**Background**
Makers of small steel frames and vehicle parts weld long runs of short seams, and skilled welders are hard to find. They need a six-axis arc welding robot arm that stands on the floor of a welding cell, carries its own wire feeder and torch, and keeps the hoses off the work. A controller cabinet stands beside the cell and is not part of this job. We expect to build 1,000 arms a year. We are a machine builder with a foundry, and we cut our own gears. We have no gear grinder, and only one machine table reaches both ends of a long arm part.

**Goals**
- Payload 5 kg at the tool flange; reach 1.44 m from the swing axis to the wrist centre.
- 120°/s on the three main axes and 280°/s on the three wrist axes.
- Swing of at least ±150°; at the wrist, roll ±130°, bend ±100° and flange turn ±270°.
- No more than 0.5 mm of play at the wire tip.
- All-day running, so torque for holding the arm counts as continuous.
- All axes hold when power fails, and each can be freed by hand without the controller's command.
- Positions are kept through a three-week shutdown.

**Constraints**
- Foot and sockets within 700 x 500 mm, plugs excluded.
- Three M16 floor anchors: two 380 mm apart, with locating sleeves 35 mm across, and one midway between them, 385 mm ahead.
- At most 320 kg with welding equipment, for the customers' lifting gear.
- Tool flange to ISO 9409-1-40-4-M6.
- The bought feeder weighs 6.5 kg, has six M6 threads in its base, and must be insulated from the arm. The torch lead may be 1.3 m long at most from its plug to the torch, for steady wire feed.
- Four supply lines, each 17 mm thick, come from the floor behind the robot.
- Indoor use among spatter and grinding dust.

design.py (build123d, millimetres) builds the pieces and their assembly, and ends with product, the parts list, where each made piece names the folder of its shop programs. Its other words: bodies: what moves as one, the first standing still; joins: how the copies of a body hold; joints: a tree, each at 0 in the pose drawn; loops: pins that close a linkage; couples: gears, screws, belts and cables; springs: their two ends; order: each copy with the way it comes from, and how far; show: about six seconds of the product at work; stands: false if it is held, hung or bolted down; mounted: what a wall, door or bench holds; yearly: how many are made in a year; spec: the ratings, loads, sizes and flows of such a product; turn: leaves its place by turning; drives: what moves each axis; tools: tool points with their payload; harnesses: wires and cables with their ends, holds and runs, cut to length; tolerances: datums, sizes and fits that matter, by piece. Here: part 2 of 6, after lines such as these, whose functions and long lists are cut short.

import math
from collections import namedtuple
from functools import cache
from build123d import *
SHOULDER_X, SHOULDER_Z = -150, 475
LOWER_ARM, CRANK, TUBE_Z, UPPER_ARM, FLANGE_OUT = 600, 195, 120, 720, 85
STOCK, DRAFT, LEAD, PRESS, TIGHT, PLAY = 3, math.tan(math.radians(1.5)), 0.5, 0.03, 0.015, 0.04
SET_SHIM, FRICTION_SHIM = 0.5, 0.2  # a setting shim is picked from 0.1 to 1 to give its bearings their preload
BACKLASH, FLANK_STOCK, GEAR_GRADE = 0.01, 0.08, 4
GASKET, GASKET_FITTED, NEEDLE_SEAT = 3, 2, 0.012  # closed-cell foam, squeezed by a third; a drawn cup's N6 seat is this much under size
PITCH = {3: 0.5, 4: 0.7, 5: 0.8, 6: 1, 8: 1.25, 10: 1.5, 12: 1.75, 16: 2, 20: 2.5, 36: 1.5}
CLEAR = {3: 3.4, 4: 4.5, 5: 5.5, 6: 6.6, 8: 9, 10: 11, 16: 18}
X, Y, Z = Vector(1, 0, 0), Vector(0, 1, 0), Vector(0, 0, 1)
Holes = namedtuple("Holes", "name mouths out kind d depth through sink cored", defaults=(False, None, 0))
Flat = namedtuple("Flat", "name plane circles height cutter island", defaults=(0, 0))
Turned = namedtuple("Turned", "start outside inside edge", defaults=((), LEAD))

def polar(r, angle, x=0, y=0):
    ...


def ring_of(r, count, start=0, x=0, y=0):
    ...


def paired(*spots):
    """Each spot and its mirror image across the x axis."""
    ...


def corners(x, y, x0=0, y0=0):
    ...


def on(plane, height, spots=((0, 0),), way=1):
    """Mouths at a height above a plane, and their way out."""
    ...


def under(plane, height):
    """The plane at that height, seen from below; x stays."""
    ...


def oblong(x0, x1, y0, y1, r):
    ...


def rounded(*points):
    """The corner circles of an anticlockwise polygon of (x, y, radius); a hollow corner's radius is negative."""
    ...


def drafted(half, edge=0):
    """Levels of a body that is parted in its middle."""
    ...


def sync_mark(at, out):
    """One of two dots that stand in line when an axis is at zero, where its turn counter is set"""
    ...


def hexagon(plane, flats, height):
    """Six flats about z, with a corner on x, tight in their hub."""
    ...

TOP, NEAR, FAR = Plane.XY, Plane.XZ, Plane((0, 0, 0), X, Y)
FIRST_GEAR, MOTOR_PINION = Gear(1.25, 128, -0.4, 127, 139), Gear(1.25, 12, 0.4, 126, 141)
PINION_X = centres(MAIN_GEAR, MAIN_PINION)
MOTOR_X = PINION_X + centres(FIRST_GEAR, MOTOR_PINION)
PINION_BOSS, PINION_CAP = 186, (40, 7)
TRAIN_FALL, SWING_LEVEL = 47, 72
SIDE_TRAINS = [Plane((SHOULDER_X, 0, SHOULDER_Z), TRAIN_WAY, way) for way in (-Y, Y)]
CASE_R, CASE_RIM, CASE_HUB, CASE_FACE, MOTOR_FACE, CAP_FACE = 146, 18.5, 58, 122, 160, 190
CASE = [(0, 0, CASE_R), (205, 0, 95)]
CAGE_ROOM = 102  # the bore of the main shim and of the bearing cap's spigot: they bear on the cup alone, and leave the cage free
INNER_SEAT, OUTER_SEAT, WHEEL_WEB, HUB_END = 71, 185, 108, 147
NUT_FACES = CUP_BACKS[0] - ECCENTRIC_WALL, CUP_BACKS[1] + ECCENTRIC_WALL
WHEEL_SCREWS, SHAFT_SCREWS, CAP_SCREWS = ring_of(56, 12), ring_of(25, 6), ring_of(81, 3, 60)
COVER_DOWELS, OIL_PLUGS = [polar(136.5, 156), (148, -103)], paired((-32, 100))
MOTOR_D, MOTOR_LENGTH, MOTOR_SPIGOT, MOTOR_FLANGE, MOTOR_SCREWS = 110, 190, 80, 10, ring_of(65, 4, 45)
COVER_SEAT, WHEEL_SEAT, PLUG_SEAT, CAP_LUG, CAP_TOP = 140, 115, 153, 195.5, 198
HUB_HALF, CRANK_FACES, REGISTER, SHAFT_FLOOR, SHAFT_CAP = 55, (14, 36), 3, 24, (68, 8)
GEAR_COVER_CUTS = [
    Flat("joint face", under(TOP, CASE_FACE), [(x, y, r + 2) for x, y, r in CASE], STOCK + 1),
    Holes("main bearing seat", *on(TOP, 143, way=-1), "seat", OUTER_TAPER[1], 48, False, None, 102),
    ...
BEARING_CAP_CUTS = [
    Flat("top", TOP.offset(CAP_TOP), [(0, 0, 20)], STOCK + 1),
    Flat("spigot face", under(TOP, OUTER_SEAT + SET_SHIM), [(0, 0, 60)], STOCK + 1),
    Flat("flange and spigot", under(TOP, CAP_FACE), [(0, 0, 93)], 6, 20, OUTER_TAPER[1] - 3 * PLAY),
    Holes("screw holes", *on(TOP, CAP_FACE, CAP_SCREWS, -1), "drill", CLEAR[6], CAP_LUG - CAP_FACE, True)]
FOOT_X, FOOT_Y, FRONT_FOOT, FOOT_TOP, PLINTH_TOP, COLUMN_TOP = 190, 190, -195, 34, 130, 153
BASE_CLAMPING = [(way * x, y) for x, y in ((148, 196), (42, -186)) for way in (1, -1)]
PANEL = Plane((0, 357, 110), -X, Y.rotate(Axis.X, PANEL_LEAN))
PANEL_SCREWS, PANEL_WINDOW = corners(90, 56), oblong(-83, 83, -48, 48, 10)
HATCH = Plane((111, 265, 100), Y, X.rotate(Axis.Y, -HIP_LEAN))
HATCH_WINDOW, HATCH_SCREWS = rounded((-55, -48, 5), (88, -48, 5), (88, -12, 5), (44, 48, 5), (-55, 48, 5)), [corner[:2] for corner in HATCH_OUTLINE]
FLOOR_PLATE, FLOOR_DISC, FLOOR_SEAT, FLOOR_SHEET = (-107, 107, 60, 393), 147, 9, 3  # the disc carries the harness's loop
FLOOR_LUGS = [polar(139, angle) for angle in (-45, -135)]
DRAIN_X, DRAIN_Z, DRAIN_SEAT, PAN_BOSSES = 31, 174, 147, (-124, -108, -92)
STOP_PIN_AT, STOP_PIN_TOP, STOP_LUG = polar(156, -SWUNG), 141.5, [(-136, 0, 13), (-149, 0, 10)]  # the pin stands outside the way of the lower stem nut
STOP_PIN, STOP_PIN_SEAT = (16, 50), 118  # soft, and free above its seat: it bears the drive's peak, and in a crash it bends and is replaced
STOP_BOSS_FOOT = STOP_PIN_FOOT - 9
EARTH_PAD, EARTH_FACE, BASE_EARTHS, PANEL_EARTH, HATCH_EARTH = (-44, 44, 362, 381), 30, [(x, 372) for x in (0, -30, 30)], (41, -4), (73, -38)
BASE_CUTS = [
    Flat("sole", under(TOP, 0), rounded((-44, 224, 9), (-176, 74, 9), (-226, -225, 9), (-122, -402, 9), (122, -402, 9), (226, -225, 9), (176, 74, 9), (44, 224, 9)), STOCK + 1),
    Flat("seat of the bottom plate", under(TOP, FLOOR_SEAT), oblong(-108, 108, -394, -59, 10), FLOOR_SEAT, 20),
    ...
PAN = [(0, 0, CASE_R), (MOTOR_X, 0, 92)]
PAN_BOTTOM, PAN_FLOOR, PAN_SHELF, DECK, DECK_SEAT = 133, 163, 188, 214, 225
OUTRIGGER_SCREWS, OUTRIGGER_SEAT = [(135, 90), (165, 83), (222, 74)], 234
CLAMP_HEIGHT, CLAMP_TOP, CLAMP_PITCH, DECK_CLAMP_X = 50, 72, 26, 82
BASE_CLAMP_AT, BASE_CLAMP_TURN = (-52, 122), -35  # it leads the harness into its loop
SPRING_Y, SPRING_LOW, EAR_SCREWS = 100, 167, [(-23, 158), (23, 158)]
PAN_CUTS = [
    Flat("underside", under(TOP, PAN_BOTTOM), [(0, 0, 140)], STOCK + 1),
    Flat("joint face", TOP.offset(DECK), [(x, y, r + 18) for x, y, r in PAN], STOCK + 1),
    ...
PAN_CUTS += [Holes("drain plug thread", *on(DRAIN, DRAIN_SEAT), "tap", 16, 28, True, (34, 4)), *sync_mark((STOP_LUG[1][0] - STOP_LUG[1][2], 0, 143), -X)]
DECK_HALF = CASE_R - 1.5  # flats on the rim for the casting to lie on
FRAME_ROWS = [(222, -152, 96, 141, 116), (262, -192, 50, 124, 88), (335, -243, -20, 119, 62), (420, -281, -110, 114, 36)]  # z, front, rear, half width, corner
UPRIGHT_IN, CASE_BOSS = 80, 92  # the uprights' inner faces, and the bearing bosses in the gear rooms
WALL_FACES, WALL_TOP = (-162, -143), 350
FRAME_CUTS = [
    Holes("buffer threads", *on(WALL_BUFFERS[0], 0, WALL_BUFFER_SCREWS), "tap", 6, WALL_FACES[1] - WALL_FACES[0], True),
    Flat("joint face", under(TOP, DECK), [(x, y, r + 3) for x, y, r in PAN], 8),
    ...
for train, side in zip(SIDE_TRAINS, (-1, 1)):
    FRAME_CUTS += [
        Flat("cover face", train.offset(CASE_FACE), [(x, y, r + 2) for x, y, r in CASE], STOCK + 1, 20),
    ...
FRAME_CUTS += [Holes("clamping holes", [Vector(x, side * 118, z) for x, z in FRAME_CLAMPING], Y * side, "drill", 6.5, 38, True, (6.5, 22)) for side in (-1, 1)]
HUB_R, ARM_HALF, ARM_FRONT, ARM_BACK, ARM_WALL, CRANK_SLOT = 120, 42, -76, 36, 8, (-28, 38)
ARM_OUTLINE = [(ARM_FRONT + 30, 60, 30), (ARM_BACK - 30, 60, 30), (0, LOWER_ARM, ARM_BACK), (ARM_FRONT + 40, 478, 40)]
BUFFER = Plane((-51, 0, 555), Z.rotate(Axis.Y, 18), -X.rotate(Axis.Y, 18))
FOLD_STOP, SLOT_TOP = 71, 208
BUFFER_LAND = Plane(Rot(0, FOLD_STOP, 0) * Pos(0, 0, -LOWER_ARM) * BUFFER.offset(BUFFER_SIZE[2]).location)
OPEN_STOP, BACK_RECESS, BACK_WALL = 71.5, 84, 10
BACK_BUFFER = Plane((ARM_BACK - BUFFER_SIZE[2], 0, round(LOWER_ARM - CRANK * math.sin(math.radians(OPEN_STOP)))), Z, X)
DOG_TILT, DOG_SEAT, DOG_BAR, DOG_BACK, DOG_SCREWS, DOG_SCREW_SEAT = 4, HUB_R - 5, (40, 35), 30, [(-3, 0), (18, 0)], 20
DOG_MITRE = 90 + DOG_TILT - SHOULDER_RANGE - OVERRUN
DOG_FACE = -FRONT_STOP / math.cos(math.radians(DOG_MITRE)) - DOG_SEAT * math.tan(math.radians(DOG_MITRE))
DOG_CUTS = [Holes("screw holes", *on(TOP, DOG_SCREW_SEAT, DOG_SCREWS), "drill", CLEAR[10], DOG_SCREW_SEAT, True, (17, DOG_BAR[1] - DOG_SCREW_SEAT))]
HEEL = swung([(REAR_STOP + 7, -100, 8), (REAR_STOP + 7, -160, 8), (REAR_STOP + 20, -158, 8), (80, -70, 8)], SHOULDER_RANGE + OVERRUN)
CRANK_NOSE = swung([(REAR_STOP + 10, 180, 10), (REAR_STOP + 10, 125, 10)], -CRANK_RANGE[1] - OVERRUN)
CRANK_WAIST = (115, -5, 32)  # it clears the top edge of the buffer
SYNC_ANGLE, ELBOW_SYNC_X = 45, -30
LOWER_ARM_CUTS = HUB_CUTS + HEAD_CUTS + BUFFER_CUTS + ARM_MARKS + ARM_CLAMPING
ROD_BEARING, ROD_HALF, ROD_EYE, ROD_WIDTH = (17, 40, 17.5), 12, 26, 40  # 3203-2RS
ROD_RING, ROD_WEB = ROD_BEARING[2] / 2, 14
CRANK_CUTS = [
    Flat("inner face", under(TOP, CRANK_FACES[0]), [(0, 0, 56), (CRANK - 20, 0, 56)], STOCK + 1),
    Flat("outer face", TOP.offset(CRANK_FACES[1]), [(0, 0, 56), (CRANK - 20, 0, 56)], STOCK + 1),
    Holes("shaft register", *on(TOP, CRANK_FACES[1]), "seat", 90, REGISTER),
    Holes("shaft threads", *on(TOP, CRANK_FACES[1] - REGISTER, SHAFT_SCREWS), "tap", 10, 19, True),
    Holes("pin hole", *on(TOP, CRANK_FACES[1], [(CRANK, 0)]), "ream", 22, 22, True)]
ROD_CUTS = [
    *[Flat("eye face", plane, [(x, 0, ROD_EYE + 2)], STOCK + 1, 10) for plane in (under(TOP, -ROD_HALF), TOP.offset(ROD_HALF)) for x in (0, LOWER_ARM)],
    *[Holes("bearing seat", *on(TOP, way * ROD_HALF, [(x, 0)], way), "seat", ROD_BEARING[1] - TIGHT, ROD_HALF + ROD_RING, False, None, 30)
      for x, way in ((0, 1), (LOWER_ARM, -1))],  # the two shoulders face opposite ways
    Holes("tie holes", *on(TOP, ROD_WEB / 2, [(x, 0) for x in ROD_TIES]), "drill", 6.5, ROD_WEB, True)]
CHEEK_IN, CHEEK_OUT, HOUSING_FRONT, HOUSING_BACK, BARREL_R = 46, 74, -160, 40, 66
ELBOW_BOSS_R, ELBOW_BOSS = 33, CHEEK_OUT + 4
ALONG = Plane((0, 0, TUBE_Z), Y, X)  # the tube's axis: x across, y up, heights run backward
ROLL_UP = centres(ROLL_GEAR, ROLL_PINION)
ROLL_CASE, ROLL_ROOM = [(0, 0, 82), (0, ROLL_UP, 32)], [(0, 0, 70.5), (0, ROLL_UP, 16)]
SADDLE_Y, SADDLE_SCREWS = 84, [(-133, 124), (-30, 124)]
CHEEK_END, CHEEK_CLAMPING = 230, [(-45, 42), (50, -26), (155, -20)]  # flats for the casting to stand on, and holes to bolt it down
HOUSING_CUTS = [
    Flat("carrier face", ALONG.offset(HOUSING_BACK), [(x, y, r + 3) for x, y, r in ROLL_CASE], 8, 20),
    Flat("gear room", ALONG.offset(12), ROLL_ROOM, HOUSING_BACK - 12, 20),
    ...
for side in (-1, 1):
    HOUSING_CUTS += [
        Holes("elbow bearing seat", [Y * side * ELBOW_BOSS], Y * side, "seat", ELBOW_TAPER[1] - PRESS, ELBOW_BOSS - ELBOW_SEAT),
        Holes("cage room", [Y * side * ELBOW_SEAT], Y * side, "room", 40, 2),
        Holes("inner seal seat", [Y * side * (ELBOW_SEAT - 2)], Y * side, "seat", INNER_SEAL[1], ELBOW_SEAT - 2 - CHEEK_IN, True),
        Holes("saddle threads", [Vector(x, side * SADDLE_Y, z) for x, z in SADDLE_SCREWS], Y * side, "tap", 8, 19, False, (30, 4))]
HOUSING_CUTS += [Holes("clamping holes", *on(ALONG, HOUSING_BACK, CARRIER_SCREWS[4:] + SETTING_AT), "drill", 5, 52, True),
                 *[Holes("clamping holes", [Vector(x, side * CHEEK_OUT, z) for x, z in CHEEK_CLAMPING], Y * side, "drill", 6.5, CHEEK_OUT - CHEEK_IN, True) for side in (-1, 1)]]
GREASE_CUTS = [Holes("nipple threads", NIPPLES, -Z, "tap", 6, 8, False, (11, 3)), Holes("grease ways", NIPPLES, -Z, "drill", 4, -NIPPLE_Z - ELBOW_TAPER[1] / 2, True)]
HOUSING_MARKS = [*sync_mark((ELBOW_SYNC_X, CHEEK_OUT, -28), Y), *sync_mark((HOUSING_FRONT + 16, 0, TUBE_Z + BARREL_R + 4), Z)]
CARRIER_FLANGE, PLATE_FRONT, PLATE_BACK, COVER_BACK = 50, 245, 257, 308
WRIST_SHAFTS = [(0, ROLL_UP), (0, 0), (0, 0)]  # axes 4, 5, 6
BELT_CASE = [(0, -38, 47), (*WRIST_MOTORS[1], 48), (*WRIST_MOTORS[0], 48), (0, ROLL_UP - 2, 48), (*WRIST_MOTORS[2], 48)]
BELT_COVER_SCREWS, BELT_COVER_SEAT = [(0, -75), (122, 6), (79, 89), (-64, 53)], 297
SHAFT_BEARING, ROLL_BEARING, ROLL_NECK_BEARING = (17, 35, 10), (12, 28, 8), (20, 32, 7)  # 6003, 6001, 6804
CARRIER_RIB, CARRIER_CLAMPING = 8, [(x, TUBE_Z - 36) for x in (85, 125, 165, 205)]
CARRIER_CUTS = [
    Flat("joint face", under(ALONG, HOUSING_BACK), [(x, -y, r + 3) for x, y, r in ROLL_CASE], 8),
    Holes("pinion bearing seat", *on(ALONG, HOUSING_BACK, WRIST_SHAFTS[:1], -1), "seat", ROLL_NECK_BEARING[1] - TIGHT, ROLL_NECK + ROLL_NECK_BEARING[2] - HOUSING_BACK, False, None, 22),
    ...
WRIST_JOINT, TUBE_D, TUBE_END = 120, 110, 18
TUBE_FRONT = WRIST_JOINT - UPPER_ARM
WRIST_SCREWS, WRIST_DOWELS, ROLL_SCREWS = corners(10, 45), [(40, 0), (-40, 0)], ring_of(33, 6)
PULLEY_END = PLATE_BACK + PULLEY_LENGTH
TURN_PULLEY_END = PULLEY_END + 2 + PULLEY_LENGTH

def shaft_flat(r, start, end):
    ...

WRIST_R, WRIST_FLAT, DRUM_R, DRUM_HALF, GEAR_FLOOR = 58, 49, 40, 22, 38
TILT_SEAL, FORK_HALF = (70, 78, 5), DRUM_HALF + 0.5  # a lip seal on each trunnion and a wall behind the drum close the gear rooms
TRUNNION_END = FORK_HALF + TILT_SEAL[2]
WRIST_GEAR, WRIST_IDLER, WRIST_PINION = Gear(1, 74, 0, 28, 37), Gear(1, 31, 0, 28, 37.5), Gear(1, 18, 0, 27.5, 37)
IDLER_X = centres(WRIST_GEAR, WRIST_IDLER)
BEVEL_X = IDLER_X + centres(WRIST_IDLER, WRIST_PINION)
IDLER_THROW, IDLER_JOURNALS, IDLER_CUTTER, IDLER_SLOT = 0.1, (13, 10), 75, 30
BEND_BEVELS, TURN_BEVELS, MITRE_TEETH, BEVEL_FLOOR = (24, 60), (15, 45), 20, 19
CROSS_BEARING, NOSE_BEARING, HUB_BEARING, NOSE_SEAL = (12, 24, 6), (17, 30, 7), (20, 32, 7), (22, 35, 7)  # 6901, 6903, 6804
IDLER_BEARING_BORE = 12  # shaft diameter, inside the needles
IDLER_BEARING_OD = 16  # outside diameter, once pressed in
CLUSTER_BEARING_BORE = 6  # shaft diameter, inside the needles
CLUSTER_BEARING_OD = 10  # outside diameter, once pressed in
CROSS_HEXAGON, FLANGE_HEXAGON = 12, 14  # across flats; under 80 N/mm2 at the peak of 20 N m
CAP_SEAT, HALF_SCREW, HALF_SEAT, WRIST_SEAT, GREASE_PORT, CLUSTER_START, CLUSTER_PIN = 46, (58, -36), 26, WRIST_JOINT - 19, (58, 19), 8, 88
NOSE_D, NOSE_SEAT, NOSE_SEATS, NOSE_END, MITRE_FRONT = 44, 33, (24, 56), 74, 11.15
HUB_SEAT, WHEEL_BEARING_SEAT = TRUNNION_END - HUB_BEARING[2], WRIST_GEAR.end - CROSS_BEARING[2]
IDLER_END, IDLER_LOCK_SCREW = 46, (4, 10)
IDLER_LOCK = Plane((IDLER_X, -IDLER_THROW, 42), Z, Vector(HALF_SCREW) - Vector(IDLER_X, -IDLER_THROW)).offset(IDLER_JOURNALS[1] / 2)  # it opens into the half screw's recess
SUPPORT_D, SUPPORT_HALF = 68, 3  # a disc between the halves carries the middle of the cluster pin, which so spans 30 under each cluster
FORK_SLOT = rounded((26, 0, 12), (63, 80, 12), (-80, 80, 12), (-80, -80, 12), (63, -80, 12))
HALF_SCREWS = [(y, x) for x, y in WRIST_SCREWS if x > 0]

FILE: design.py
WRIST_HALF_CUTS = [
    Flat("joint face", under(TOP, 0), oblong(20, WRIST_JOINT + 7, -60, 60, 10), STOCK + 1),
    Flat("fork", under(TOP, FORK_HALF), FORK_SLOT, FORK_HALF, 20),
    Holes("drum room", *on(TOP, 0, way=-1), "room", 2 * DRUM_R + 1, FORK_HALF, False, None, 70),
    Holes("wheel room", *on(TOP, FORK_HALF, way=-1), "room", 77, GEAR_FLOOR - FORK_HALF),
    Holes("seal seat", *on(TOP, FORK_HALF, way=-1), "seat", *TILT_SEAL[1:], False, None, 77),
    Holes("bevel room", *on(TOP, 0, [(BEVEL_X, 0)], -1), "room", 66, BEVEL_FLOOR),
    Holes("support seat", *on(TOP, 0, [(BEVEL_X, 0)], -1), "seat", SUPPORT_D, SUPPORT_HALF + 0.1, False, None, 66),
    Holes("cluster room", *on(TOP, BEVEL_FLOOR, [(BEVEL_X, 0)], -1), "room", 32, GEAR_FLOOR - BEVEL_FLOOR),
    Flat("shaft way", under(TOP, 14), [(BEVEL_X + 20, 0, 14), (WRIST_JOINT + 8, 0, 14)], 14, 20),
    Holes("bearing seat", *on(TOP, GEAR_FLOOR, way=-1), "seat", *CROSS_BEARING[1:]),
    Holes("plug hole", *on(TOP, GEAR_FLOOR + CROSS_BEARING[2], way=-1), "drill", 20, 5, True),
    Holes("idler pin seat", *on(TOP, BEVEL_FLOOR, [(IDLER_X, -IDLER_THROW)], -1), "seat", IDLER_JOURNALS[0], 18.5),
    Holes("idler pin seat", *on(TOP, GEAR_FLOOR, [(IDLER_X, -IDLER_THROW)], -1), "seat", IDLER_JOURNALS[1], WRIST_FLAT - GEAR_FLOOR, True),
    Holes("cluster pin hole", *on(TOP, GEAR_FLOOR, [(BEVEL_X, 0)], -1), "ream", CLUSTER_BEARING_BORE, CLUSTER_PIN / 2 + 0.5 - GEAR_FLOOR),
    Holes("screw thread", *on(TOP, 0, [(HALF_SCREW[0], -HALF_SCREW[1])], -1), "tap", 5, 16),
    Holes("plug recess", *on(TOP, WRIST_FLAT), "room", 35, WRIST_FLAT - CAP_SEAT, False, None, 20),
    Holes("screw hole", *on(TOP, HALF_SEAT, [HALF_SCREW]), "drill", CLEAR[5], HALF_SEAT, True, (13, 26)),
    Holes("grease way", *on(TOP, WRIST_FLAT, [GREASE_PORT]), "drill", 5, 30, True), Holes("grease screw thread", *on(TOP, WRIST_FLAT, [GREASE_PORT]), "tap", 6, WRIST_FLAT - GEAR_FLOOR, True),
    Flat("rear face", Plane.YZ.offset(WRIST_JOINT), oblong(-58, 58, -4, 58, 4), 6),
    Holes("dowel hole", *on(Plane.YZ, WRIST_JOINT, [(0, WRIST_DOWELS[0][0])]), "ream", 6, 8),
    Holes("wrist screw holes", *on(Plane.YZ, WRIST_JOINT, HALF_SCREWS), "drill", CLEAR[6], WRIST_JOINT - WRIST_SEAT, True),
    Holes("wrist screw seats", *on(Plane.YZ, WRIST_SEAT - 63, HALF_SCREWS, -1), "room", 11, 63)]
IDLER_LOCK_CUTS = [Holes("lock screw way", *on(IDLER_LOCK, 26), "drill", CLEAR[4], 14), Holes("lock screw thread", *on(IDLER_LOCK, 12), "tap", IDLER_LOCK_SCREW[0], 12, True)]
HALF_MARK = sync_mark(Y.rotate(Axis.X, 28) * WRIST_R, Y.rotate(Axis.X, 28))
CLUSTER = Turned(CLUSTER_START, [(15 + TIGHT, WRIST_PINION.start), (20, WRIST_PINION.end)], [(CLUSTER_BEARING_OD - NEEDLE_SEAT, WRIST_PINION.end)], 0.3)
CLUSTER_CUTS = [shaft_flat(7.5, CLUSTER_START - 4, WRIST_PINION.start)]
IDLER = Turned(TRUNNION_END + 0.1, [(24, WRIST_IDLER.start), (33, WRIST_IDLER.end), (24, GEAR_FLOOR - 0.1)], [(IDLER_BEARING_OD - NEEDLE_SEAT, GEAR_FLOOR - 0.1)], 0.2)
IDLER_TRACK = IDLER_BEARING_BORE - 0.005
IDLER_PIN = Turned(BEVEL_FLOOR + 0.5, [(IDLER_JOURNALS[0] - 0.01, TRUNNION_END), (IDLER_BEARING_BORE + 4 * IDLER_THROW, GEAR_FLOOR), (IDLER_JOURNALS[1] - 0.01, IDLER_END)], (), 0.3)
IDLER_PIN_CUTS = [Flat("driver slot", TOP.offset(IDLER_END - 1.5), [(-8, 0, 1.1), (8, 0, 1.1)], 2, 2)]
BEND_SCREWS, BEND_SEAT = ring_of(27, 4, 45), 32.5
BEND_WHEEL = Turned(TRUNNION_END - 4, [(34 - 0.02, TRUNNION_END), (68, WRIST_GEAR.start), (76, WRIST_GEAR.end)], [(20, WHEEL_BEARING_SEAT), (CROSS_BEARING[1], WRIST_GEAR.end)], 0.3)
BEND_WHEEL_CUTS = [Holes("screw holes", *on(TOP, BEND_SEAT, BEND_SCREWS), "drill", CLEAR[4], BEND_SEAT - TRUNNION_END, True, (8, 4.5))]
TURN_WHEEL = Turned(TRUNNION_END, [(24, WRIST_GEAR.start), (76, WRIST_GEAR.end), (17, GEAR_FLOOR)], [(CROSS_HEXAGON - 0.2, GEAR_FLOOR)], 0.3)
CROSS_SHAFT = Turned(-43, [(CROSS_BEARING[0] + 0.01, -WHEEL_BEARING_SEAT), (15, GEAR_FLOOR - 0.2), (CROSS_BEARING[0] + 0.01, 43)], (), 0.3)
CROSS_SHAFT_CUTS = hexagon(TOP.offset(MITRE_FRONT), CROSS_HEXAGON, GEAR_FLOOR - MITRE_FRONT)
TILT_BODY = Turned(-TRUNNION_END, [(TILT_SEAL[0] - 1.2, 1.1 - TRUNNION_END, TILT_SEAL[0]), (TILT_SEAL[0], -DRUM_HALF), (2 * DRUM_R, DRUM_HALF), (TILT_SEAL[0], TRUNNION_END - 1.1),
                                   (TILT_SEAL[0], TRUNNION_END, TILT_SEAL[0] - 1.2)], [(34, 18), (29, HUB_SEAT), (HUB_BEARING[1], TRUNNION_END)])
TILT_NOSE = Plane((0, 0, 0), Z, -X)
TILT_BODY_CUTS = [Holes("wheel threads", *on(TOP, -TRUNNION_END, BEND_SCREWS, -1), "tap", 4, 9),
                  Flat("nose seat", TILT_NOSE.offset(NOSE_SEAT), oblong(-FORK_HALF, FORK_HALF, -32, 32, 8.5), DRUM_R - NOSE_SEAT + 1, 16),
                  Holes("nose pilot", *on(TILT_NOSE, NOSE_SEAT), "seat", 37, 3),
                  Holes("nose thread", *on(TILT_NOSE, NOSE_SEAT - 3), "tap", 36, 10),
                  Holes("mitre room", *on(TILT_NOSE, NOSE_SEAT - 3), "room", 34.5, 24)]
TILT_MARK, NOSE_MARK, FLANGE_MARK = sync_mark((0, DRUM_R, DRUM_HALF - 4), Y), sync_mark((-NOSE_D / 2, 0, NOSE_END - 4), -X), sync_mark((-25, 0, FLANGE_OUT - 5), -X)
NOSE = Turned(22, [(36, 27.5), (33.8, NOSE_SEAT - 2.5), (37 - 0.02, NOSE_SEAT), (NOSE_D, NOSE_END)], [(NOSE_BEARING[1], NOSE_SEATS[0] + NOSE_BEARING[2]), (27, NOSE_SEATS[1]), (SHAFT_BEARING[1], NOSE_END)], 0.3)
NOSE_CUTS = [Flat("spanner flat", Plane((side * 20.5, 0, 47), Z, X * side), oblong(-6, 6, -16, 16, 5), 2, 10) for side in (1, -1)]
# The gear screw clamps gear, inner rings, shim and spacer against the flange's shoulder; the spindle's end stays clear of the gear. The shim sets the preload
SPINDLE_SPACER = Turned(NOSE_SEATS[0] + NOSE_BEARING[2] + SET_SHIM, [(21, NOSE_SEATS[1])], [(17.1, NOSE_SEATS[1])], 0.2)
TOOL_SCREWS, TOOL_DOWEL = ring_of(20, 4, 45), [(20, 0)]  # ISO 9409-1-40-4-M6
TOOL_FLANGE = Turned(16, [(17, NOSE_SEATS[1] + SHAFT_BEARING[2]), (NOSE_SEAL[0], NOSE_END + 1), (50, FLANGE_OUT)], [(0, FLANGE_OUT - 6), (25, FLANGE_OUT)])
TOOL_FLANGE_CUTS = [Holes("tool threads", *on(TOP, FLANGE_OUT, TOOL_SCREWS), "tap", 6, 10, True), Holes("pin hole", *on(TOP, FLANGE_OUT, TOOL_DOWEL), "ream", 6, 10, True),
                    Holes("gear screw thread", *on(TOP, TOOL_FLANGE.start, way=-1), "tap", 5, 14), *hexagon(under(TOP, NOSE_SEATS[0] + 0.2), FLANGE_HEXAGON, 9)]
APEX = BEVEL_X - UPPER_ARM
BUSH, BUSH_SEAT, STEADY_BUSH = (8, 12, 10), 12, (10 + PLAY, 11, 25)  # the steady bush halves the turn shaft's span
BEND_SHAFT = Turned(APEX + 34, [(17 + 0.01, TUBE_FRONT + SHAFT_BEARING[2]), (20, PLATE_BACK - SHAFT_BEARING[2]), (17, PULLEY_END)],
                    [(BUSH[1], APEX + 34 + BUSH_SEAT), (11, PULLEY_END - BUSH_SEAT), (BUSH[1], PULLEY_END)], 0.3)
BEND_SHAFT_CUTS = [shaft_flat(8.5, APEX + 30, TUBE_FRONT), shaft_flat(8.5, PLATE_BACK + 0.5, PULLEY_END + 4)]
TURN_SHAFT = Turned(APEX + 11, [(6 + 0.02, APEX + 23.5), (8 - PLAY, BEND_SHAFT.start + BUSH[2] + 0.1), (10, PULLEY_END - BUSH[2] - 0.1), (8 - PLAY, TURN_PULLEY_END)], (), 0.3)
TURN_SHAFT_CUTS = [shaft_flat(3, APEX + 7, APEX + 23.5), shaft_flat(4, PULLEY_END + 1, TURN_PULLEY_END + 4)]

# ---------------------------------------------------------------- torch holder; z runs out from the flange
TORCH_X, CLAMP_Z, CLAMP_BORE, HOLDER_SEAT, CLAMP_SCREW_X, CLAMP_SLIT = 210, (284, 308), 22, 17, 229, 2
HOLDER_BAR = rounded((10, 5, 3), (146, 14, 12), (168, 287, 6), (200, 287, 3), (200, 305, 3), (153, 305, 14), (133.5, 60, 12), (102, 28, 12), (10, 22, 3))
CLAMP_MIDDLE = sum(CLAMP_Z) / 2
HOLDER_GUSSET = rounded((112, 27, 2), (132, 28, 2), (134, 49, 2))
HOLDER_CUTS = [
    Flat("spigot face", under(TOP, -3), [(0, 0, 18)], STOCK + 1, 20), Flat("flange face and spigot", under(TOP, 0), [(0, 0, 36)], 7, 20, 25 - PLAY),
    Holes("pin hole", *on(TOP, 0, TOOL_DOWEL, -1), "ream", 6, 9),
    Holes("screw holes", *on(TOP, HOLDER_SEAT, TOOL_SCREWS), "drill", CLEAR[6], HOLDER_SEAT, True, (11, 10)),
    Holes("torch bore", *on(TOP, CLAMP_Z[1], [(TORCH_X, 0)]), "ream", CLAMP_BORE, 24, True),
    Holes("clamp screw hole", *on(NEAR, 9, [(CLAMP_SCREW_X, CLAMP_MIDDLE)]), "drill", CLEAR[6], 8.5, False, (11, 12)),
    Holes("clamp thread", *on(FAR, 14, [(CLAMP_SCREW_X, -CLAMP_MIDDLE)]), "tap", 6, 13, True)]
BEARING_PLATE = Turned(TUBE_FRONT, [(68 - 0.02, TUBE_FRONT + 14)], [(SHAFT_BEARING[1], TUBE_FRONT + SHAFT_BEARING[2]), (28, TUBE_FRONT + 14)])
SHIM = 1
CLUSTER_SUPPORT = Turned(0.1 - CLUSTER_START, [(13, -SUPPORT_HALF), (SUPPORT_D + 0.04, SUPPORT_HALF), (13, CLUSTER_START - 0.1)], [(CLUSTER_BEARING_BORE, CLUSTER_START - 0.1)], 0.3)
CLUSTER_SUPPORT_CUTS = [Flat("way of the bevel pinions", TOP.offset(-SUPPORT_HALF - 0.5), [(19, 0, 10), (40, 0, 19)], 2 * SUPPORT_HALF + 1, 10),
                        Holes("grease holes", *on(TOP, SUPPORT_HALF, [polar(24, angle) for angle in (60, 180, 300)]), "drill", 6.5, 2 * SUPPORT_HALF, True)]

# ---------------------------------------------------------------- sheet metal: thickness, and bends of (x on the blank, angle, radius)
EAR_SHEET, EAR_BENDS, EAR_SIZE, EAR_FOOT, EAR_EYE = 6, [(56, 38, 9)], (110, 68), 147, (88, 24)
SADDLE_SHEET, SADDLE_X, SADDLE_FOOT, SADDLE_TOP = 4, (-152, 22), 110, 240
SQUARE_BEND = math.pi / 2 * 1.38 * SADDLE_SHEET
SADDLE_LEG, SADDLE_HALF = SADDLE_TOP - SADDLE_SHEET - SADDLE_FOOT, SADDLE_Y - SADDLE_SHEET
SADDLE_MIDDLE = SADDLE_LEG + SQUARE_BEND + SADDLE_HALF
SADDLE_BENDS = [(SADDLE_MIDDLE + way * (SADDLE_HALF + SQUARE_BEND / 2), -90, SADDLE_SHEET) for way in (-1, 1)]
HOSE_ARM = rounded((-70, -60, 8), (58, -60, 8), (58, 40, 3), (122, 40, 8), (122, 400, 40), (88, 490, 8), (-70, 490, 8))
HOSE_ARM_BENDS, HOSE_CLAMP_AT = [(66, -90, SADDLE_SHEET)], (454, -14)
HOSE_ARM_SIDE = Plane.YZ.offset(HOSE_ARM_BENDS[0][0] - SQUARE_BEND / 2 + 2 * SADDLE_SHEET)
SADDLE_TIE_X, SADDLE_TIE_HOLES = 8, (134, 146, 158)
FEEDER_SCREWS, INSULATOR = paired((-38, 42), (6, 42), (160, 42)), (-52, 186, -56, 66, 8)
FEEDER_Z = SADDLE_TOP + 2 * SADDLE_SHEET + INSULATOR[4]
BOX_Z = 56  # the junction box clears the far spring sleeve with the arms folded hard onto their buffer
BOX_PLATE, BOX_SCREWS = [(-204, BOX_Z - 20, 14), (-160, BOX_Z - 20, 14), (-30, 124, 14), (-140, 124, 14), (-204, BOX_Z + 21, 14)], [(-200, BOX_Z - 16), (-166, BOX_Z + 16)]
HOSE_CLAMP_SCREWS = [(HOSE_CLAMP_AT[0] + way * CLAMP_PITCH, HOSE_CLAMP_AT[1]) for way in (1, -1)]

# ---------------------------------------------------------------- boards and sockets
MEASURING_BOARD, MEASURING_AT, MEASURING_HOLES, STANDOFF = (110, 70), (3, -10), corners(50, 30), 15
BRAKE_BOARD, BRAKE_AT, BRAKE_HOLES, BOARD = (150, 32), (0, 27), [(-70, 0), (70, 0)], 1.6
BOARD_CORNER, BUTTONS, BUTTON_D, BUTTON_TABS, TAB_HOLE = 2, [(-50 + 20 * k, 4) for k in range(6)], 12, (-2.5, 2.5), 2.5
BUTTON_HOLES = [(x + BRAKE_AT[0], y + BRAKE_AT[1]) for x, y in BUTTONS]
LINK_NETS, BRAKE_NETS = ["+24V", "GND", "TX_P", "TX_N", "RX_P", "RX_N"], ["+24V", "LIFT", "GND"]
MOTOR_AMPS, BRAKE_AMPS = [3.5] * 3 + [1.2] * 3, [0.5] * 3 + [0.3] * 3
POWER_SOCKET, POWER_CUTOUT, SIGNAL_SOCKETS, BATTERY_AT = (-24, -18), (86, 35), [(64, -5), (50, -33)], (-10, 37)
BATTERY_LUGS = [(-32, 0), (32, 0)]
BATTERY_SCREWS = [(x + BATTERY_AT[0], y + BATTERY_AT[1]) for x, y in BATTERY_LUGS]
POWER_SCREWS = corners(51.5, 16, *POWER_SOCKET)  # size 16 B bulkhead housing
BOTTOM_THREADS = [(6, ring_of(CLAMP_PITCH, 2, BASE_CLAMP_TURN, *BASE_CLAMP_AT))]
HATCH_THREADS = [(3, [(x + MEASURING_AT[0], y + MEASURING_AT[1]) for x, y in MEASURING_HOLES]), (3, BATTERY_SCREWS), (5, [HATCH_EARTH])]
PANEL_THREADS = [(3, [(x + BRAKE_AT[0], y + BRAKE_AT[1]) for x, y in BRAKE_HOLES]), (4, POWER_SCREWS), (5, [PANEL_EARTH])]


def resolver_nets(axis):
    return [f"{pair}_{side}" for pair in ("EXC", f"SIN{axis}", f"COS{axis}") for side in "AB"] + ["SCREEN"]


# ---------------------------------------------------------------- hose post
POST_AT, OUTRIGGER_SHEET, SOCKET_TUBE, SOCKET_LENGTH, POST_TUBE = (452, 200), 15, (50, 5.5), 336, (38, 2)
POST_FOOT = OUTRIGGER_SEAT + OUTRIGGER_SHEET
POST_LENGTH, BOOM_LENGTH, BOOM_RISE, DROP_LENGTH, HANGER_PIN, POST_SCREWS = 1205, 440, 22, 64, 50, (60, 300)
OUTRIGGER = [(*OUTRIGGER_SCREWS[0], 16), (*OUTRIGGER_SCREWS[-1], 16), (*POST_AT, 40)]
POST_MITRES = (90 - BOOM_RISE) / 2, (90 + BOOM_RISE) / 2
HANGER_LEAN, HANGER_LENGTH, STRAP_LENGTH, TORCH_BEND = 9, 345, 240, 17
FRONT_NIPPLES, REAR_NIPPLES = [(-70, -40, 274), (-70, 20, 274)], [(205, -62, 290), (205, -62, 272)]
BOX_GLANDS, BOX_GLAND_X = (BOX_Z - 19, BOX_Z + 5), -132
TORCH_SOCKET, SUPPLY_SOCKET, DOOR_SCREWS, DOOR_SEAT = (-10, 316), (-40, 322), [(-22, 393), (166, 331)], 81
FEEDER_WINDOW, PLUG_COLLAR = oblong(14, 50, 360, 398, 4), (143, 200)
COUPLING_LENGTH, COUPLING_RISE, COUPLINGS_AT = 60, 24, [(160, -110, 182), (172, -120, 159)]


# ================================================================ ways of building
def tangents(circles, inset=0):
    """For each corner circle: centre, radius, and the points where the outline meets and leaves it."""
    discs = [(Vector(x, y), r - inset) for x, y, r in circles]
    normals = []
    for (a, ra), (b, rb) in zip(discs, discs[1:] + discs[:1]):
        normals.append((b - a).normalized().rotate(Axis.Z, -math.degrees(math.acos((ra - rb) / (b - a).length))))
    return [(c, r, c + normals[k - 1] * r, c + normals[k] * r) for k, (c, r) in enumerate(discs)]


def outline(circles, inset=0):
    """Arcs and straights, like a belt round the circles."""
    if len(circles) == 1:
        return Wire.make_circle(circles[0][2] - inset, Plane(circles[0][:2]))
    arcs, edges = tangents(circles, inset), []
    for (centre, r, meets, leaves), following in zip(arcs, arcs[1:] + arcs[:1]):
        edges += [Edge.make_tangent_arc(meets, Z.cross(meets - centre) / r, leaves), Edge.make_line(leaves, following[2])]
    return Wire(edges)


def prism(circles, start, end, plane=TOP):
    return Solid.extrude(plane.offset(start) * Face(outline(circles)), plane.z_dir * (end - start))


def slab(circles, levels, plane=TOP):
    """A drafted body through levels of (height, inset of the outline, radius of that edge)."""
    body = Solid.make_loft([Pos(0, 0, level[0]) * outline(circles, level[1]) for level in levels], ruled=True)
    for height, _, *radius in levels:
        if any(radius):
            body = body.fillet(radius[0], [e for e in body.edges() if all(abs((e @ t).Z - height) < 1e-3 for t in (0, 0.5, 1))])
    return plane * body


def boss(r, start, end, at=(0, 0), plane=TOP, edge=2):
    return slab([(*at, r)], [(start, -abs(end - start) * DRAFT), (end, 0, edge)], plane)


def rod(d, start, end, at=(0, 0), plane=TOP):
    return prism([(*at, d / 2)], start, end, plane)


def wedge(x0, x1, half=140, z0=-200, z1=400):
    """Draft along y for the two faces of a plate that stands across x."""
    return slab(oblong(x0 - half * DRAFT, x1 + half * DRAFT, z0, z1, half * DRAFT + 0.5), drafted(half), NEAR)


def half_section(points):
    """The face to revolve about z, from (radius, height) and, where given, a corner radius."""
    face = Face(Wire.make_polygon([(p[0], 0, p[1]) for p in points]))
    for r, z, *radius in points:
        if radius:
            face = face.fillet_2d(radius[0], [v for v in face.vertices() if abs(v.X - r) + abs(v.Z - z) < 1e-6])
    return face


def spun(points, plane=TOP):
    return plane * Solid.revolve(half_section(points), 360, Axis.Z)


def contour(turned, inside=False):
    """(radius, height) along the outside or the bore of a turned piece, with every outer corner chamfered."""
    steps = (turned.inside or [(0, turned.outside[-1][1])]) if inside else turned.outside
    way, z, points = -1 if inside else 1, turned.start, []
    for k, (d, end, *cone) in enumerate(steps):
        r, last = d / 2, (cone or [d])[0] / 2
        before = way * (r - steps[k - 1][::2][-1] / 2) if k else 2 * turned.edge
        after = way * (last - steps[k + 1][0] / 2) if k + 1 < len(steps) else 2 * turned.edge
        a, b = (min(turned.edge, rise / 2) if d and not cone and rise > 0.2 else 0 for rise in (before, after))
        points += [(r - way * a, z), (r, z + a), (last, end - b), (last - way * b, end)]
        z = end
    return [p for k, p in enumerate(points) if not k or p != points[k - 1]]


def profile(turned):
    return half_section(contour(turned) + contour(turned, True)[::-1])


def drilled(holes):
    """The drill's diameter and the depth of its full diameter."""
    if holes.kind == "tap":
        return round(holes.d - PITCH[holes.d] + 0.01, 1), holes.depth + (1 if holes.through else 3 * PITCH[holes.d])
    return (holes.d - 0.2, holes.depth + 1) if holes.kind == "ream" else (holes.d, holes.depth + holes.through)


def hole_section(holes):
    r, floor, (drill, deep) = holes.d / 2, -holes.depth - holes.through, drilled(holes)
    lead = LEAD * (holes.kind in ("seat", "ream"))
    wide, above = (holes.sink[0] / 2, holes.sink[1] + 1) if holes.sink else (r + lead, 1)
    points = [(0, above), (wide, above), (wide, 0), (r + lead, 0), (r, -lead), (r, floor)]
    if holes.through or holes.kind in ("seat", "room") or drill > 25:
        points += [(0, floor)]
    else:
        points += [(drill / 2, floor), (drill / 2, -deep), (0, -deep - drill / 2 * math.tan(math.radians(31 if holes.kind == "spot" else 20)))]
    return [p for k, p in enumerate(points) if not k or p != points[k - 1]]


def machine(cuts):
    """Takes the listed faces, seats and holes from the part that is being built."""
    milled, bored = [], []
    for cut in cuts:
        if isinstance(cut, Flat):
            room = prism(cut.circles, 0, cut.height, cut.plane)
            milled.append(room.cut(rod(cut.island, -1, cut.height + 1, cut.circles[0][:2], cut.plane)) if cut.island else room)
        else:
            bored += [spun(hole_section(cut), Plane(mouth, z_dir=cut.out)) for mouth in cut.mouths]
    for rooms in filter(None, (milled, bored)):
        add(rooms, mode=Mode.SUBTRACT)


def tooth(module, teeth, shift=0.0):
    """One flank from root to tip, as (radius, degrees from the tooth's middle): 20 degree involute, with half of the backlash."""
    angle, pitch = math.radians(20), module * teeth / 2
    base, root, tip = pitch * math.cos(angle), pitch + (shift - 1.25) * module, pitch + (shift + 1) * module
    half = (math.pi / 2 + 2 * shift * math.tan(angle) - BACKLASH / 2 / module) / teeth + math.tan(angle) - angle
    foot = max(base, root)
    radii = [foot + share * (tip - foot) for share in ((0, 0.5, 1) if teeth > 40 else (0, 0.1, 0.3, 0.65, 1))]
    flank = [(r, math.degrees(half - math.tan(math.acos(base / r)) + math.acos(base / r))) for r in radii]
    return [(root, flank[0][1])] * (root < foot - 0.05) + flank


def tooth_gaps(gear):
    """All that the hob takes from the blank; a tooth points along x."""
    flank, step, edges = tooth(gear.module, gear.teeth, gear.shift), 360 / gear.teeth, []
    flank[-1] = flank[-1][0] + 0.02, flank[-1][1]
    for k in range(gear.teeth):
        up, down = ([polar(r, k * step + way * a) for r, a in flank] for way in (-1, 1))
        for side in (up, down):
            below = 1 - len(side) % 2  # a straight piece under the base circle
            edges += [Edge.make_three_point_arc(*side[n:n + 3]) for n in range(below, len(side) - 1, 2)] + [Edge.make_line(*side[:2])] * below
        edges += [Edge.make_line(up[-1], down[-1]), Edge.make_line(down[0], polar(flank[0][0], (k + 1) * step - flank[0][1]))]
    return Pos(0, 0, gear.start) * Face(Wire.make_circle(flank[-1][0] + 2), [Wire(edges)])


def hob(gear):
    extrude(tooth_gaps(gear), gear.end - gear.start, dir=Z, mode=Mode.SUBTRACT)

# ================================================================ castings as poured
@cache
def cast_base():
    feet = rounded((-40, -221, 30), (40, -221, 30), (172, -70, 120), (221, 222, 30), (118, 222, 20), (118, 399, 16), (-118, 399, 16), (-118, 222, 20), (-221, 222, 30), (-172, -70, 120))
    low, high = (HATCH.from_local_coords((0, v)) for v in (-140, 66))
    hip = rounded((-low.X, low.Z, 5), (low.X, low.Z, 5), (high.X, high.Z, 8), (84, 183, 8), (-84, 183, 8), (-high.X, high.Z, 8))
    with BuildPart() as block:
        add(slab(oblong(-125, 125, 188, 398, 6), [(0, 0), (190, 190 * DRAFT)]))
        add(prism(hip, -410, -180, NEAR), mode=Mode.INTERSECT)
        split(bisect_by=PANEL, keep=Keep.BOTTOM)
    with BuildPart() as room:
        add(slab(oblong(-92, 92, 199, 384, 16), [(-STOCK - 1, 0), (172, 4.5, 8)]))
        split(bisect_by=PANEL.offset(-11), keep=Keep.BOTTOM)
    with BuildPart() as bays:
        add(slab(oblong(-104, 104, 234, 356, 12), [(-STOCK - 1, 0), (152, 4.2, 6)]))
        split(bisect_by=PANEL.offset(-21), keep=Keep.BOTTOM)
    with BuildPart() as base:
        add(slab(feet, [(-STOCK, 0), (FOOT_TOP, 1.5, 5)]))
        revolve(half_section([(0, 0), (160, 0), (151, PLINTH_TOP, 6), (69, PLINTH_TOP), (68, COLUMN_TOP + STOCK), (0, COLUMN_TOP + STOCK)]), Axis.Z)
        add(slab(oblong(-192, 192, 40, 166, 34), [(1, 0), (108, 24, 6)]))
        add(slab(oblong(-104, 104, 90, 230, 12), [(2, 0), (120, 3, 6)]))
        add(block.part)
        revolve(half_section([(0, -STOCK - 1), (150, -STOCK - 1), (141, PLINTH_TOP - 14, 10), (76, PLINTH_TOP - 22, 40), (34, PLINTH_TOP - 22, 6), (32, COLUMN_TOP + STOCK + 1), (0, COLUMN_TOP + STOCK + 1)]), Axis.Z, mode=Mode.SUBTRACT)
        add(slab(oblong(-182, 182, 50, 156, 34), [(-STOCK - 1, 0), (99, 23, 6)]), mode=Mode.SUBTRACT)
        add(slab(oblong(-86, 86, 80, 240, 12), [(-STOCK - 1, 0), (111, 3, 6)]), mode=Mode.SUBTRACT)
        add([room.part, bays.part, prism(PANEL_WINDOW, -12, 1, PANEL), prism(HATCH_WINDOW, -28, 1, HATCH)], mode=Mode.SUBTRACT)
        add([boss(11, 30, FLOOR_SEAT - STOCK, (1.02 * x, 1.02 * y), edge=0) for x, y in FLOOR_LUGS])
        add(slab([(*STOP_PIN_AT, 17)], [(STOP_BOSS_FOOT, 0, 4), (STOP_PIN_SEAT, -10)]))
        add(slab(oblong(*EARTH_PAD[:3], 392, 6), [(EARTH_FACE - STOCK, 0), (EARTH_FACE + 19, -0.6, 4)]))
        add([boss(12, -STOCK - 1, 10, at) for at in BASE_CLAMPING], mode=Mode.SUBTRACT)
    return base.part


@cache
def cast_pan():
    top = DECK + STOCK
    with BuildPart() as pan:
        add(slab(PAN, [(PAN_SHELF, 1, 6), (top, 0)]))
        revolve(half_section([(0, PAN_BOTTOM - STOCK), (130, PAN_BOTTOM - STOCK), (143, 160, 40), (144.5, 200), (0, 200)]), Axis.Z)
        add(boss(30, 200, SWING_LEVEL + NUT_FACES[0] - STOCK, (PINION_X, 0), edge=6))
        add(slab(oblong(DRAIN_X - 25, DRAIN_X + 25, -DRAIN_SEAT - 2, -105, 7), [(150, 0, 4), (top, (150 - top) * DRAFT)]))
        add(slab(STOP_LUG, [(PAN_BOTTOM + 0.5, 0, 2), (top, (PAN_BOTTOM - top) * DRAFT)]))
        add([boss(6, 195, 146, polar(137.5, angle)) for angle in PAN_BOSSES])
        add(slab(PAN, [(PAN_SHELF + 8, CASE_RIM + 0.6, 3), (top + 1, CASE_RIM)]), mode=Mode.SUBTRACT)
        add(boss(126, 200, PAN_FLOOR, edge=3), mode=Mode.SUBTRACT)
        add(boss(25, 200, PAN_FLOOR, (PINION_X, 0), edge=0), mode=Mode.SUBTRACT)
        add(boss(73, 170, PAN_BOTTOM - STOCK - 1, edge=0), mode=Mode.SUBTRACT)
    return pan.part


@cache
def cast_frame():
    top, (front, rear) = CASE_FACE + STOCK, WALL_FACES
    roof = Plane.YZ * Face(Wire.make_polygon([(0, DECK - 6), (DECK_HALF, DECK - 2.5), (DECK_HALF, 225.5), (0, 229), (-DECK_HALF, 225.5), (-DECK_HALF, DECK - 2.5)]))
    with BuildPart() as uprights:
        loft([Pos(0, 0, z) * Face(outline(oblong(x0, x1, -half, half, r))) for z, x0, x1, half, r in FRAME_ROWS])
        add(prism(rounded((rear, 200, 4), (200, 200, 4), (200, 450, 4), (-320, 450, 4), (-320, 200, 4), (front, 200, 4), (front, WALL_TOP, 2), (rear, WALL_TOP, 2)), -UPRIGHT_IN, UPRIGHT_IN, NEAR), mode=Mode.SUBTRACT)
    with BuildPart() as frame:
        add(prism(PAN, 200, 240) & Solid.extrude(Pos(-160, 0, 0) * roof, X * 500))
        add(uprights.part)
        add(slab(oblong(MOTOR_X - 55, MOTOR_X + 58, -58, 58, 12), [(222, -0.4), (SWING_LEVEL + MOTOR_FACE + STOCK, 0)]))
        add(slab([(*OUTRIGGER_SCREWS[0], 16), (*OUTRIGGER_SCREWS[-1], 16)], [(221, -0.4), (OUTRIGGER_SEAT + 2, 0)]))
        add([boss(29, 222, SWING_LEVEL + NUT_FACES[1] + STOCK, (PINION_X, 0), edge=5), boss(54, 222, 232, edge=2)])
        add(slab(oblong(-36, 36, 120, SPRING_LOW + 20, 12), [(112, -0.4), (top, 0)], NEAR).moved(Pos(SHOULDER_X, 0, SHOULDER_Z)))
        add(slab(oblong(-36, 36, 120, SPRING_LOW + 20, 12), [(-112, -0.4), (-top, 0)], NEAR).moved(Pos(SHOULDER_X, 0, SHOULDER_Z)))
        add([boss(10, way * CASE_FACE, way * DECK_HALF, (SHOULDER_X, SHOULDER_Z + SPRING_LOW), NEAR, 0) for way in (1, -1)])  # lugs to lie on, cut off last
        add(boss(4, 74, HUB_HALF, polar(HUB_R - 4, SYNC_ANGLE, SHOULDER_X, SHOULDER_Z), NEAR))  # the pointer for the lower arm's sync mark
        for train in SIDE_TRAINS:
            add(slab(CASE, [(70, 18, 24), (90, -0.9, 24), (top, 0)], train))
            add(slab([(0, 0, 100)], [(CASE_HUB, 26, 8), (72, 0)], train))
        for train in SIDE_TRAINS:
            add(slab(CASE, [(79, CASE_RIM + 1, 10), (top + 20, CASE_RIM - 0.6)], train).cut(boss(72, 70, CASE_BOSS, plane=train), boss(29, 70, CASE_BOSS, (PINION_X, 0), train)), mode=Mode.SUBTRACT)
            add([rod(100, 50, 100, plane=train), boss(20, 66, NUT_FACES[0], (PINION_X, 0), train, 1), slab(CASE, [(top, -2.5), (top + 30, -3.5)], train)], mode=Mode.SUBTRACT)
        add(rod(74, 200, 240), mode=Mode.SUBTRACT)
    return frame.part


@cache
def cast_gear_cover():
    low, top = CASE_FACE - STOCK, CAP_FACE + STOCK
    with BuildPart() as cover:
        add(slab(CASE, [(low, 0), (143, 1, 14), (151, 30, 60)]))
        revolve(half_section([(0, 145), (92, 145), (92, 150), (79, 153, 6), (76, top), (0, top)]), Axis.Z)
        add([boss(9, 146, top, at, edge=0) for at in CAP_SCREWS])
        add(boss(29, 146, PINION_BOSS, (PINION_X, 0), edge=5))
        add(boss(PINION_CAP[0] / 2 - STOCK, PINION_BOSS + 1, NUT_FACES[1] + STOCK, (PINION_X, 0), edge=2), mode=Mode.SUBTRACT)
        add(slab(oblong(MOTOR_X - 55, MOTOR_X + 58, -58, 58, 12), [(140, -0.6), (MOTOR_FACE + STOCK, 0)]))
        add([boss(17, 144, PLUG_SEAT + 2, at) for at in OIL_PLUGS])
        add(slab(CASE, [(low - 1, CASE_RIM), (126, CASE_RIM + 0.3), (143, CASE_RIM + 7, 3)]), mode=Mode.SUBTRACT)
        add([boss(9, 146, 138 if x > 0 else FIRST_GEAR.end + 1.5, (MOTOR_X + x, y), edge=1) for x, y in MOTOR_SCREWS])
        add(boss(51, 140, top + 1, edge=0), mode=Mode.SUBTRACT)
    return cover.part


@cache
def cast_bearing_cap():
    with BuildPart() as cap:
        low = CAP_FACE - STOCK
        revolve(half_section([(0, CAP_FACE + 1), (CAGE_ROOM / 2 - 0.5, CAP_FACE + 1, 3), (CAGE_ROOM / 2 + 0.5, OUTER_SEAT - STOCK), (57.5, OUTER_SEAT - STOCK),
                              (58, low), (75, low), (74.5, CAP_TOP - 2, 1.5), (69, CAP_TOP - 2), (68, CAP_TOP), (0, CAP_TOP)]), Axis.Z)
        add([slab([(x, y, 9), (0.85 * x, 0.85 * y, 10)], [(low, 0), (CAP_LUG, 0.3)]) for x, y in CAP_SCREWS])
    return cap.part


def buffer_recess(seat, length, wall=0):
    """A buffer's recess across the lower arm, alone or with the wall behind it."""
    half = length / 2 + wall
    return slab(oblong(-half, half, -wall, 30 + wall, 10 + wall), [(-60, -60 * DRAFT), (0, 0), (60, -60 * DRAFT)], Plane(seat.origin, seat.x_dir, -seat.y_dir))


@cache
def lower_arm_skin():
    with BuildPart() as arm:
        add(slab(ARM_OUTLINE, drafted(ARM_HALF, 9), NEAR))
        add(slab([(0, 0, HUB_R)], drafted(HUB_HALF - 2, 10), NEAR))
        add(slab(HEEL, drafted(HUB_HALF - 3, 2), NEAR))
        add(slab([(0, 0, 72)], drafted(HUB_HALF + STOCK), NEAR))
        add(slab([(0, LOWER_ARM, 24)], drafted(ARM_HALF + 1 + STOCK), NEAR))
        add(slab(oblong(ARM_FRONT - 7, -22, 482, 500, 7), drafted(ARM_HALF + 6, 4), NEAR))
        add(boss(52, HUB_HALF + STOCK + 1, CRANK_SLOT[1], plane=FAR, edge=0), mode=Mode.SUBTRACT)
        add([buffer_recess(BUFFER, 112), buffer_recess(BACK_BUFFER, BACK_RECESS)], mode=Mode.SUBTRACT)
    return arm.part


@cache
def lower_arm_core():
    """The crank's slot, the hollow of the arm and the hollow of the head, which opens again at the back."""
    slot = rounded((-62, -62, 55), (10, -170, 10), (175, -170, 10), (175, 290, 10), (75, 290, 10), (37, SLOT_TOP, 5), (10, SLOT_TOP, 8), (-28, 80, 20), (-62, 56, 30))
    hollow = [(ARM_FRONT + 30, 40, 30 - ARM_WALL), (ARM_BACK - 30, 40, 30 - ARM_WALL), (ARM_BACK - 30, 500, 30 - ARM_WALL), (ARM_FRONT + 40, 468, 40 - ARM_WALL)]
    with BuildPart() as core:
        add(slab(slot, [(-CRANK_SLOT[1], 1, 4), (0, 0), (-CRANK_SLOT[0], 0.8, 4)], NEAR))
        add(slab([(x, max(z, 110), r) for x, z, r in hollow], drafted(ARM_HALF - ARM_WALL, 6), NEAR))
        add(buffer_recess(BACK_BUFFER, BACK_RECESS, BACK_WALL), mode=Mode.SUBTRACT)
        add(slab([(-10, 490, 30), (3, LOWER_ARM - 36, 22)], drafted(24, 6), NEAR))
        add(slab([(10, 490, 15), (80, 490, 15)], drafted(18, 6), NEAR))
    return core.part


@cache
def cast_crank():
    low, high = CRANK_FACES[0] - STOCK, CRANK_FACES[1] + STOCK
    with BuildPart() as crank:
        add([slab(circles, [(low, 0), (high, 1)]) for circles in ([(0, 0, 54), CRANK_WAIST], [*CRANK_NOSE, (100, -6, 32), (CRANK, 0, 26)])])
        add(slab([(82, -3, 21), (150, 0, 15)], [(high - 14, 1, 4), (high + 1, 0)]), mode=Mode.SUBTRACT)
    return crank.part


@cache
def cast_rod():
    with BuildPart() as link:
        add(slab([(0, 0, ROD_WIDTH / 2), (LOWER_ARM, 0, ROD_WIDTH / 2)], drafted(ROD_HALF - 0.5, 3)))
        add([slab([(x, 0, ROD_EYE)], drafted(ROD_HALF + STOCK)) for x in (0, LOWER_ARM)])
        for way in (1, -1):
            add(slab([(60, 0, 11), (LOWER_ARM - 60, 0, 11)], [(way * ROD_WEB / 2, 1, 2), (way * ROD_HALF, 0)]), mode=Mode.SUBTRACT)
            add([boss(16, way * 16, 0, (x, 0), edge=0) for x in (0, LOWER_ARM)], mode=Mode.SUBTRACT)
    return link.part


@cache
def housing_skin():
    cheek = rounded((-22, -52, 46), (110, -52, 200), (232, -36, 31), (232, 31, 31), (50, 31, 12), (30, 96, 10), (-122, 96, 10))
    front, back = HOUSING_FRONT - STOCK, HOUSING_BACK + STOCK
    with BuildPart() as housing:
        add(spun([(0, front - 2), (62, front), (BARREL_R + 4, front + 10, 8), (BARREL_R + 4, front + 30, 8), (BARREL_R - 5, front + 44, 20), (BARREL_R - 5, 5), (0, 5)], ALONG))
        add(slab(ROLL_CASE, [(-22, 24), (4, 0, 14), (back + 4, 0)], ALONG) & wedge(-100, back - 1.5, 100))
        add(slab(oblong(-33, 63, -28, 28, 6), [(0, 0, 2), (32, -4)], BUFFER_LAND))
        for way in (1, -1):
            add(slab(cheek, [(way * CHEEK_IN, -0.4, 3), (way * CHEEK_OUT, 0.4, 4)], NEAR))
            add(slab([(74, 7, 6), (170, 3, 3)], [(way * (CHEEK_OUT - 2), -0.5), (way * (CHEEK_OUT + 4), 1, 1.5)], NEAR))
            add(boss(ELBOW_BOSS_R, way * (CHEEK_OUT - 2), way * ELBOW_BOSS, plane=NEAR, edge=3))
            add([boss(13, way * 40, way * (SADDLE_Y + STOCK), at, NEAR, 0) for at in SADDLE_SCREWS])
        split(bisect_by=Plane.YZ.offset(CHEEK_END), keep=Keep.BOTTOM)
    return housing.part


@cache
def housing_core():
    return spun([(0, HOUSING_FRONT - 55), (46, HOUSING_FRONT - 55), (46, -126, 4), (53, -114, 8), (53, -22, 8), (46, -10, 4), (46, 15, 3), (67, 15, 3), (67, HOUSING_BACK + 55), (0, HOUSING_BACK + 55)], ALONG)


@cache
def carrier_skin():
    with BuildPart() as carrier:
        add(prism([(0, 0, 28), (0, ROLL_UP, 24)], CARRIER_FLANGE - 2, PLATE_FRONT + 2, ALONG))
        add(slab(oblong(CARRIER_FLANGE - 4, PLATE_FRONT + 4, TUBE_Z - 45, TUBE_Z, 3), drafted(CARRIER_RIB / 2), NEAR))
        add(prism(ROLL_CASE, 0, 100, ALONG) & wedge(HOUSING_BACK - 1.5, CARRIER_FLANGE + 1.5, 100))
        add(prism(BELT_CASE, 200, PLATE_BACK + STOCK, ALONG) & wedge(PLATE_FRONT - 2, 300))
    return carrier.part


@cache
def carrier_core():
    with BuildPart() as core:
        add(slab([(0, 0, 22), (0, ROLL_UP, 18)], [(CARRIER_FLANGE + 9, 0, 4), (PLATE_FRONT - 6.5, 0, 4)], ALONG))
        add([rod(d, HOUSING_BACK - 35, PLATE_BACK + 35, at, ALONG) for d, at in zip((22, 28), WRIST_SHAFTS)])
    return core.part


@cache
def cast_belt_cover():
    low = PLATE_BACK - STOCK
    with BuildPart() as cover:
        add(slab(BELT_CASE, [(low, 0), (COVER_BACK, 1.5, 12)]))
        add(slab(BELT_CASE, [(low - 1, 4), (COVER_BACK - 4, 5.5, 8)]).cut(*[boss(7, COVER_BACK, low - 2, at, edge=0) for at in BELT_COVER_SCREWS]), mode=Mode.SUBTRACT)
    return cover.part


@cache
def cast_wrist_half(fettling=0):
    back, r = WRIST_JOINT + STOCK, WRIST_R + fettling
    with BuildPart() as half:
        with BuildSketch() as side:
            with BuildLine():
                RadiusArc((-r, 0), (0, r), r)
                Polyline((0, r), (back + 1, TUBE_D / 2 + fettling), (back + 1, 0), (-r, 0))
            make_face()
        revolve(axis=Axis.X)
        split(bisect_by=TOP.offset(-STOCK))
        split(bisect_by=Plane((back, 0, 0), z_dir=(-1, 0, -DRAFT)))
        add(prism(rounded((-70, WRIST_FLAT, 2), (84, WRIST_FLAT, 40), (135, 62, 1), (135, 70, 1), (-70, 70, 2)), -70, 70, NEAR), mode=Mode.SUBTRACT)
        add(slab(FORK_SLOT, [(-STOCK - 1, STOCK - 1), (DRUM_HALF - 2, STOCK)]), mode=Mode.SUBTRACT)
        add([boss(36, -STOCK - 1, GEAR_FLOOR - STOCK), boss(27, -STOCK - 1, 16, (BEVEL_X, 0))], mode=Mode.SUBTRACT)
    return half.part


@cache
def cast_holder():
    with BuildPart() as holder:
        add(slab(HOLDER_BAR, drafted(15, 2.5), NEAR))
        add([slab(HOLDER_GUSSET, [(way * 5, 0.4), (way * 16, 0)], NEAR) for way in (1, -1)], mode=Mode.SUBTRACT)
        for x, d, low, high in ((0, 30, -6, 2), (0, 58, -3.5, 24.5), (TORCH_X, 40, *CLAMP_Z)):
            add(rod(d, low - 1, high + 1, (x, 0)) & slab(oblong(x - d, x + d, low, high, 2), drafted(d / 2 + 1), NEAR))
        add(slab(oblong(TORCH_X + 5, CLAMP_SCREW_X + 9, CLAMP_Z[0] + 2, CLAMP_Z[1] - 2, 5), drafted(14, 2), NEAR))
    return holder.part


# ================================================================ made pieces
def make_base():
    with BuildPart() as casting:
        add(cast_base())
        machine(BASE_CUTS)
    return casting.part


def make_gear_pan():
    with BuildPart() as casting:
        add(cast_pan())
        machine(PAN_CUTS)
    return casting.part


def make_frame():
    with BuildPart() as casting:
        add(cast_frame())
        machine(FRAME_CUTS)
    return casting.part


def make_gear_cover():
    with BuildPart() as casting:
        add(cast_gear_cover())
        machine(GEAR_COVER_CUTS)
    return casting.part


def make_bearing_cap():
    with BuildPart() as casting:
        add(cast_bearing_cap())
        machine(BEARING_CAP_CUTS)
    return casting.part


def make_lower_arm():
    with BuildPart() as casting:
        add(lower_arm_skin())
        add(lower_arm_core(), mode=Mode.SUBTRACT)
        machine(LOWER_ARM_CUTS)
    return casting.part


def make_stop_dog():
    with BuildPart() as dog:
        with Locations((DOG_BACK, 0, 0)):
            Box(80, *DOG_BAR, align=(Align.MAX, Align.CENTER, Align.MIN))
        split(bisect_by=Plane((DOG_FACE, 0, 0), z_dir=X.rotate(Axis.Y, -DOG_MITRE)))
        machine(DOG_CUTS)
    return dog.part


def make_crank():
    with BuildPart() as casting:
        add(cast_crank())
        machine(CRANK_CUTS)
    return casting.part


def make_parallel_rod():
    with BuildPart() as casting:
        add(cast_rod())
        machine(ROD_CUTS)
    return casting.part


def make_elbow_housing():
    with BuildPart() as casting:
        add(housing_skin())
        add(housing_core(), mode=Mode.SUBTRACT)
        machine(HOUSING_CUTS + GREASE_CUTS + HOUSING_MARKS)
    return casting.part


def make_motor_carrier():
    with BuildPart() as casting:
        add(carrier_skin())
        add(carrier_core(), mode=Mode.SUBTRACT)
        machine(CARRIER_CUTS)
    return casting.part
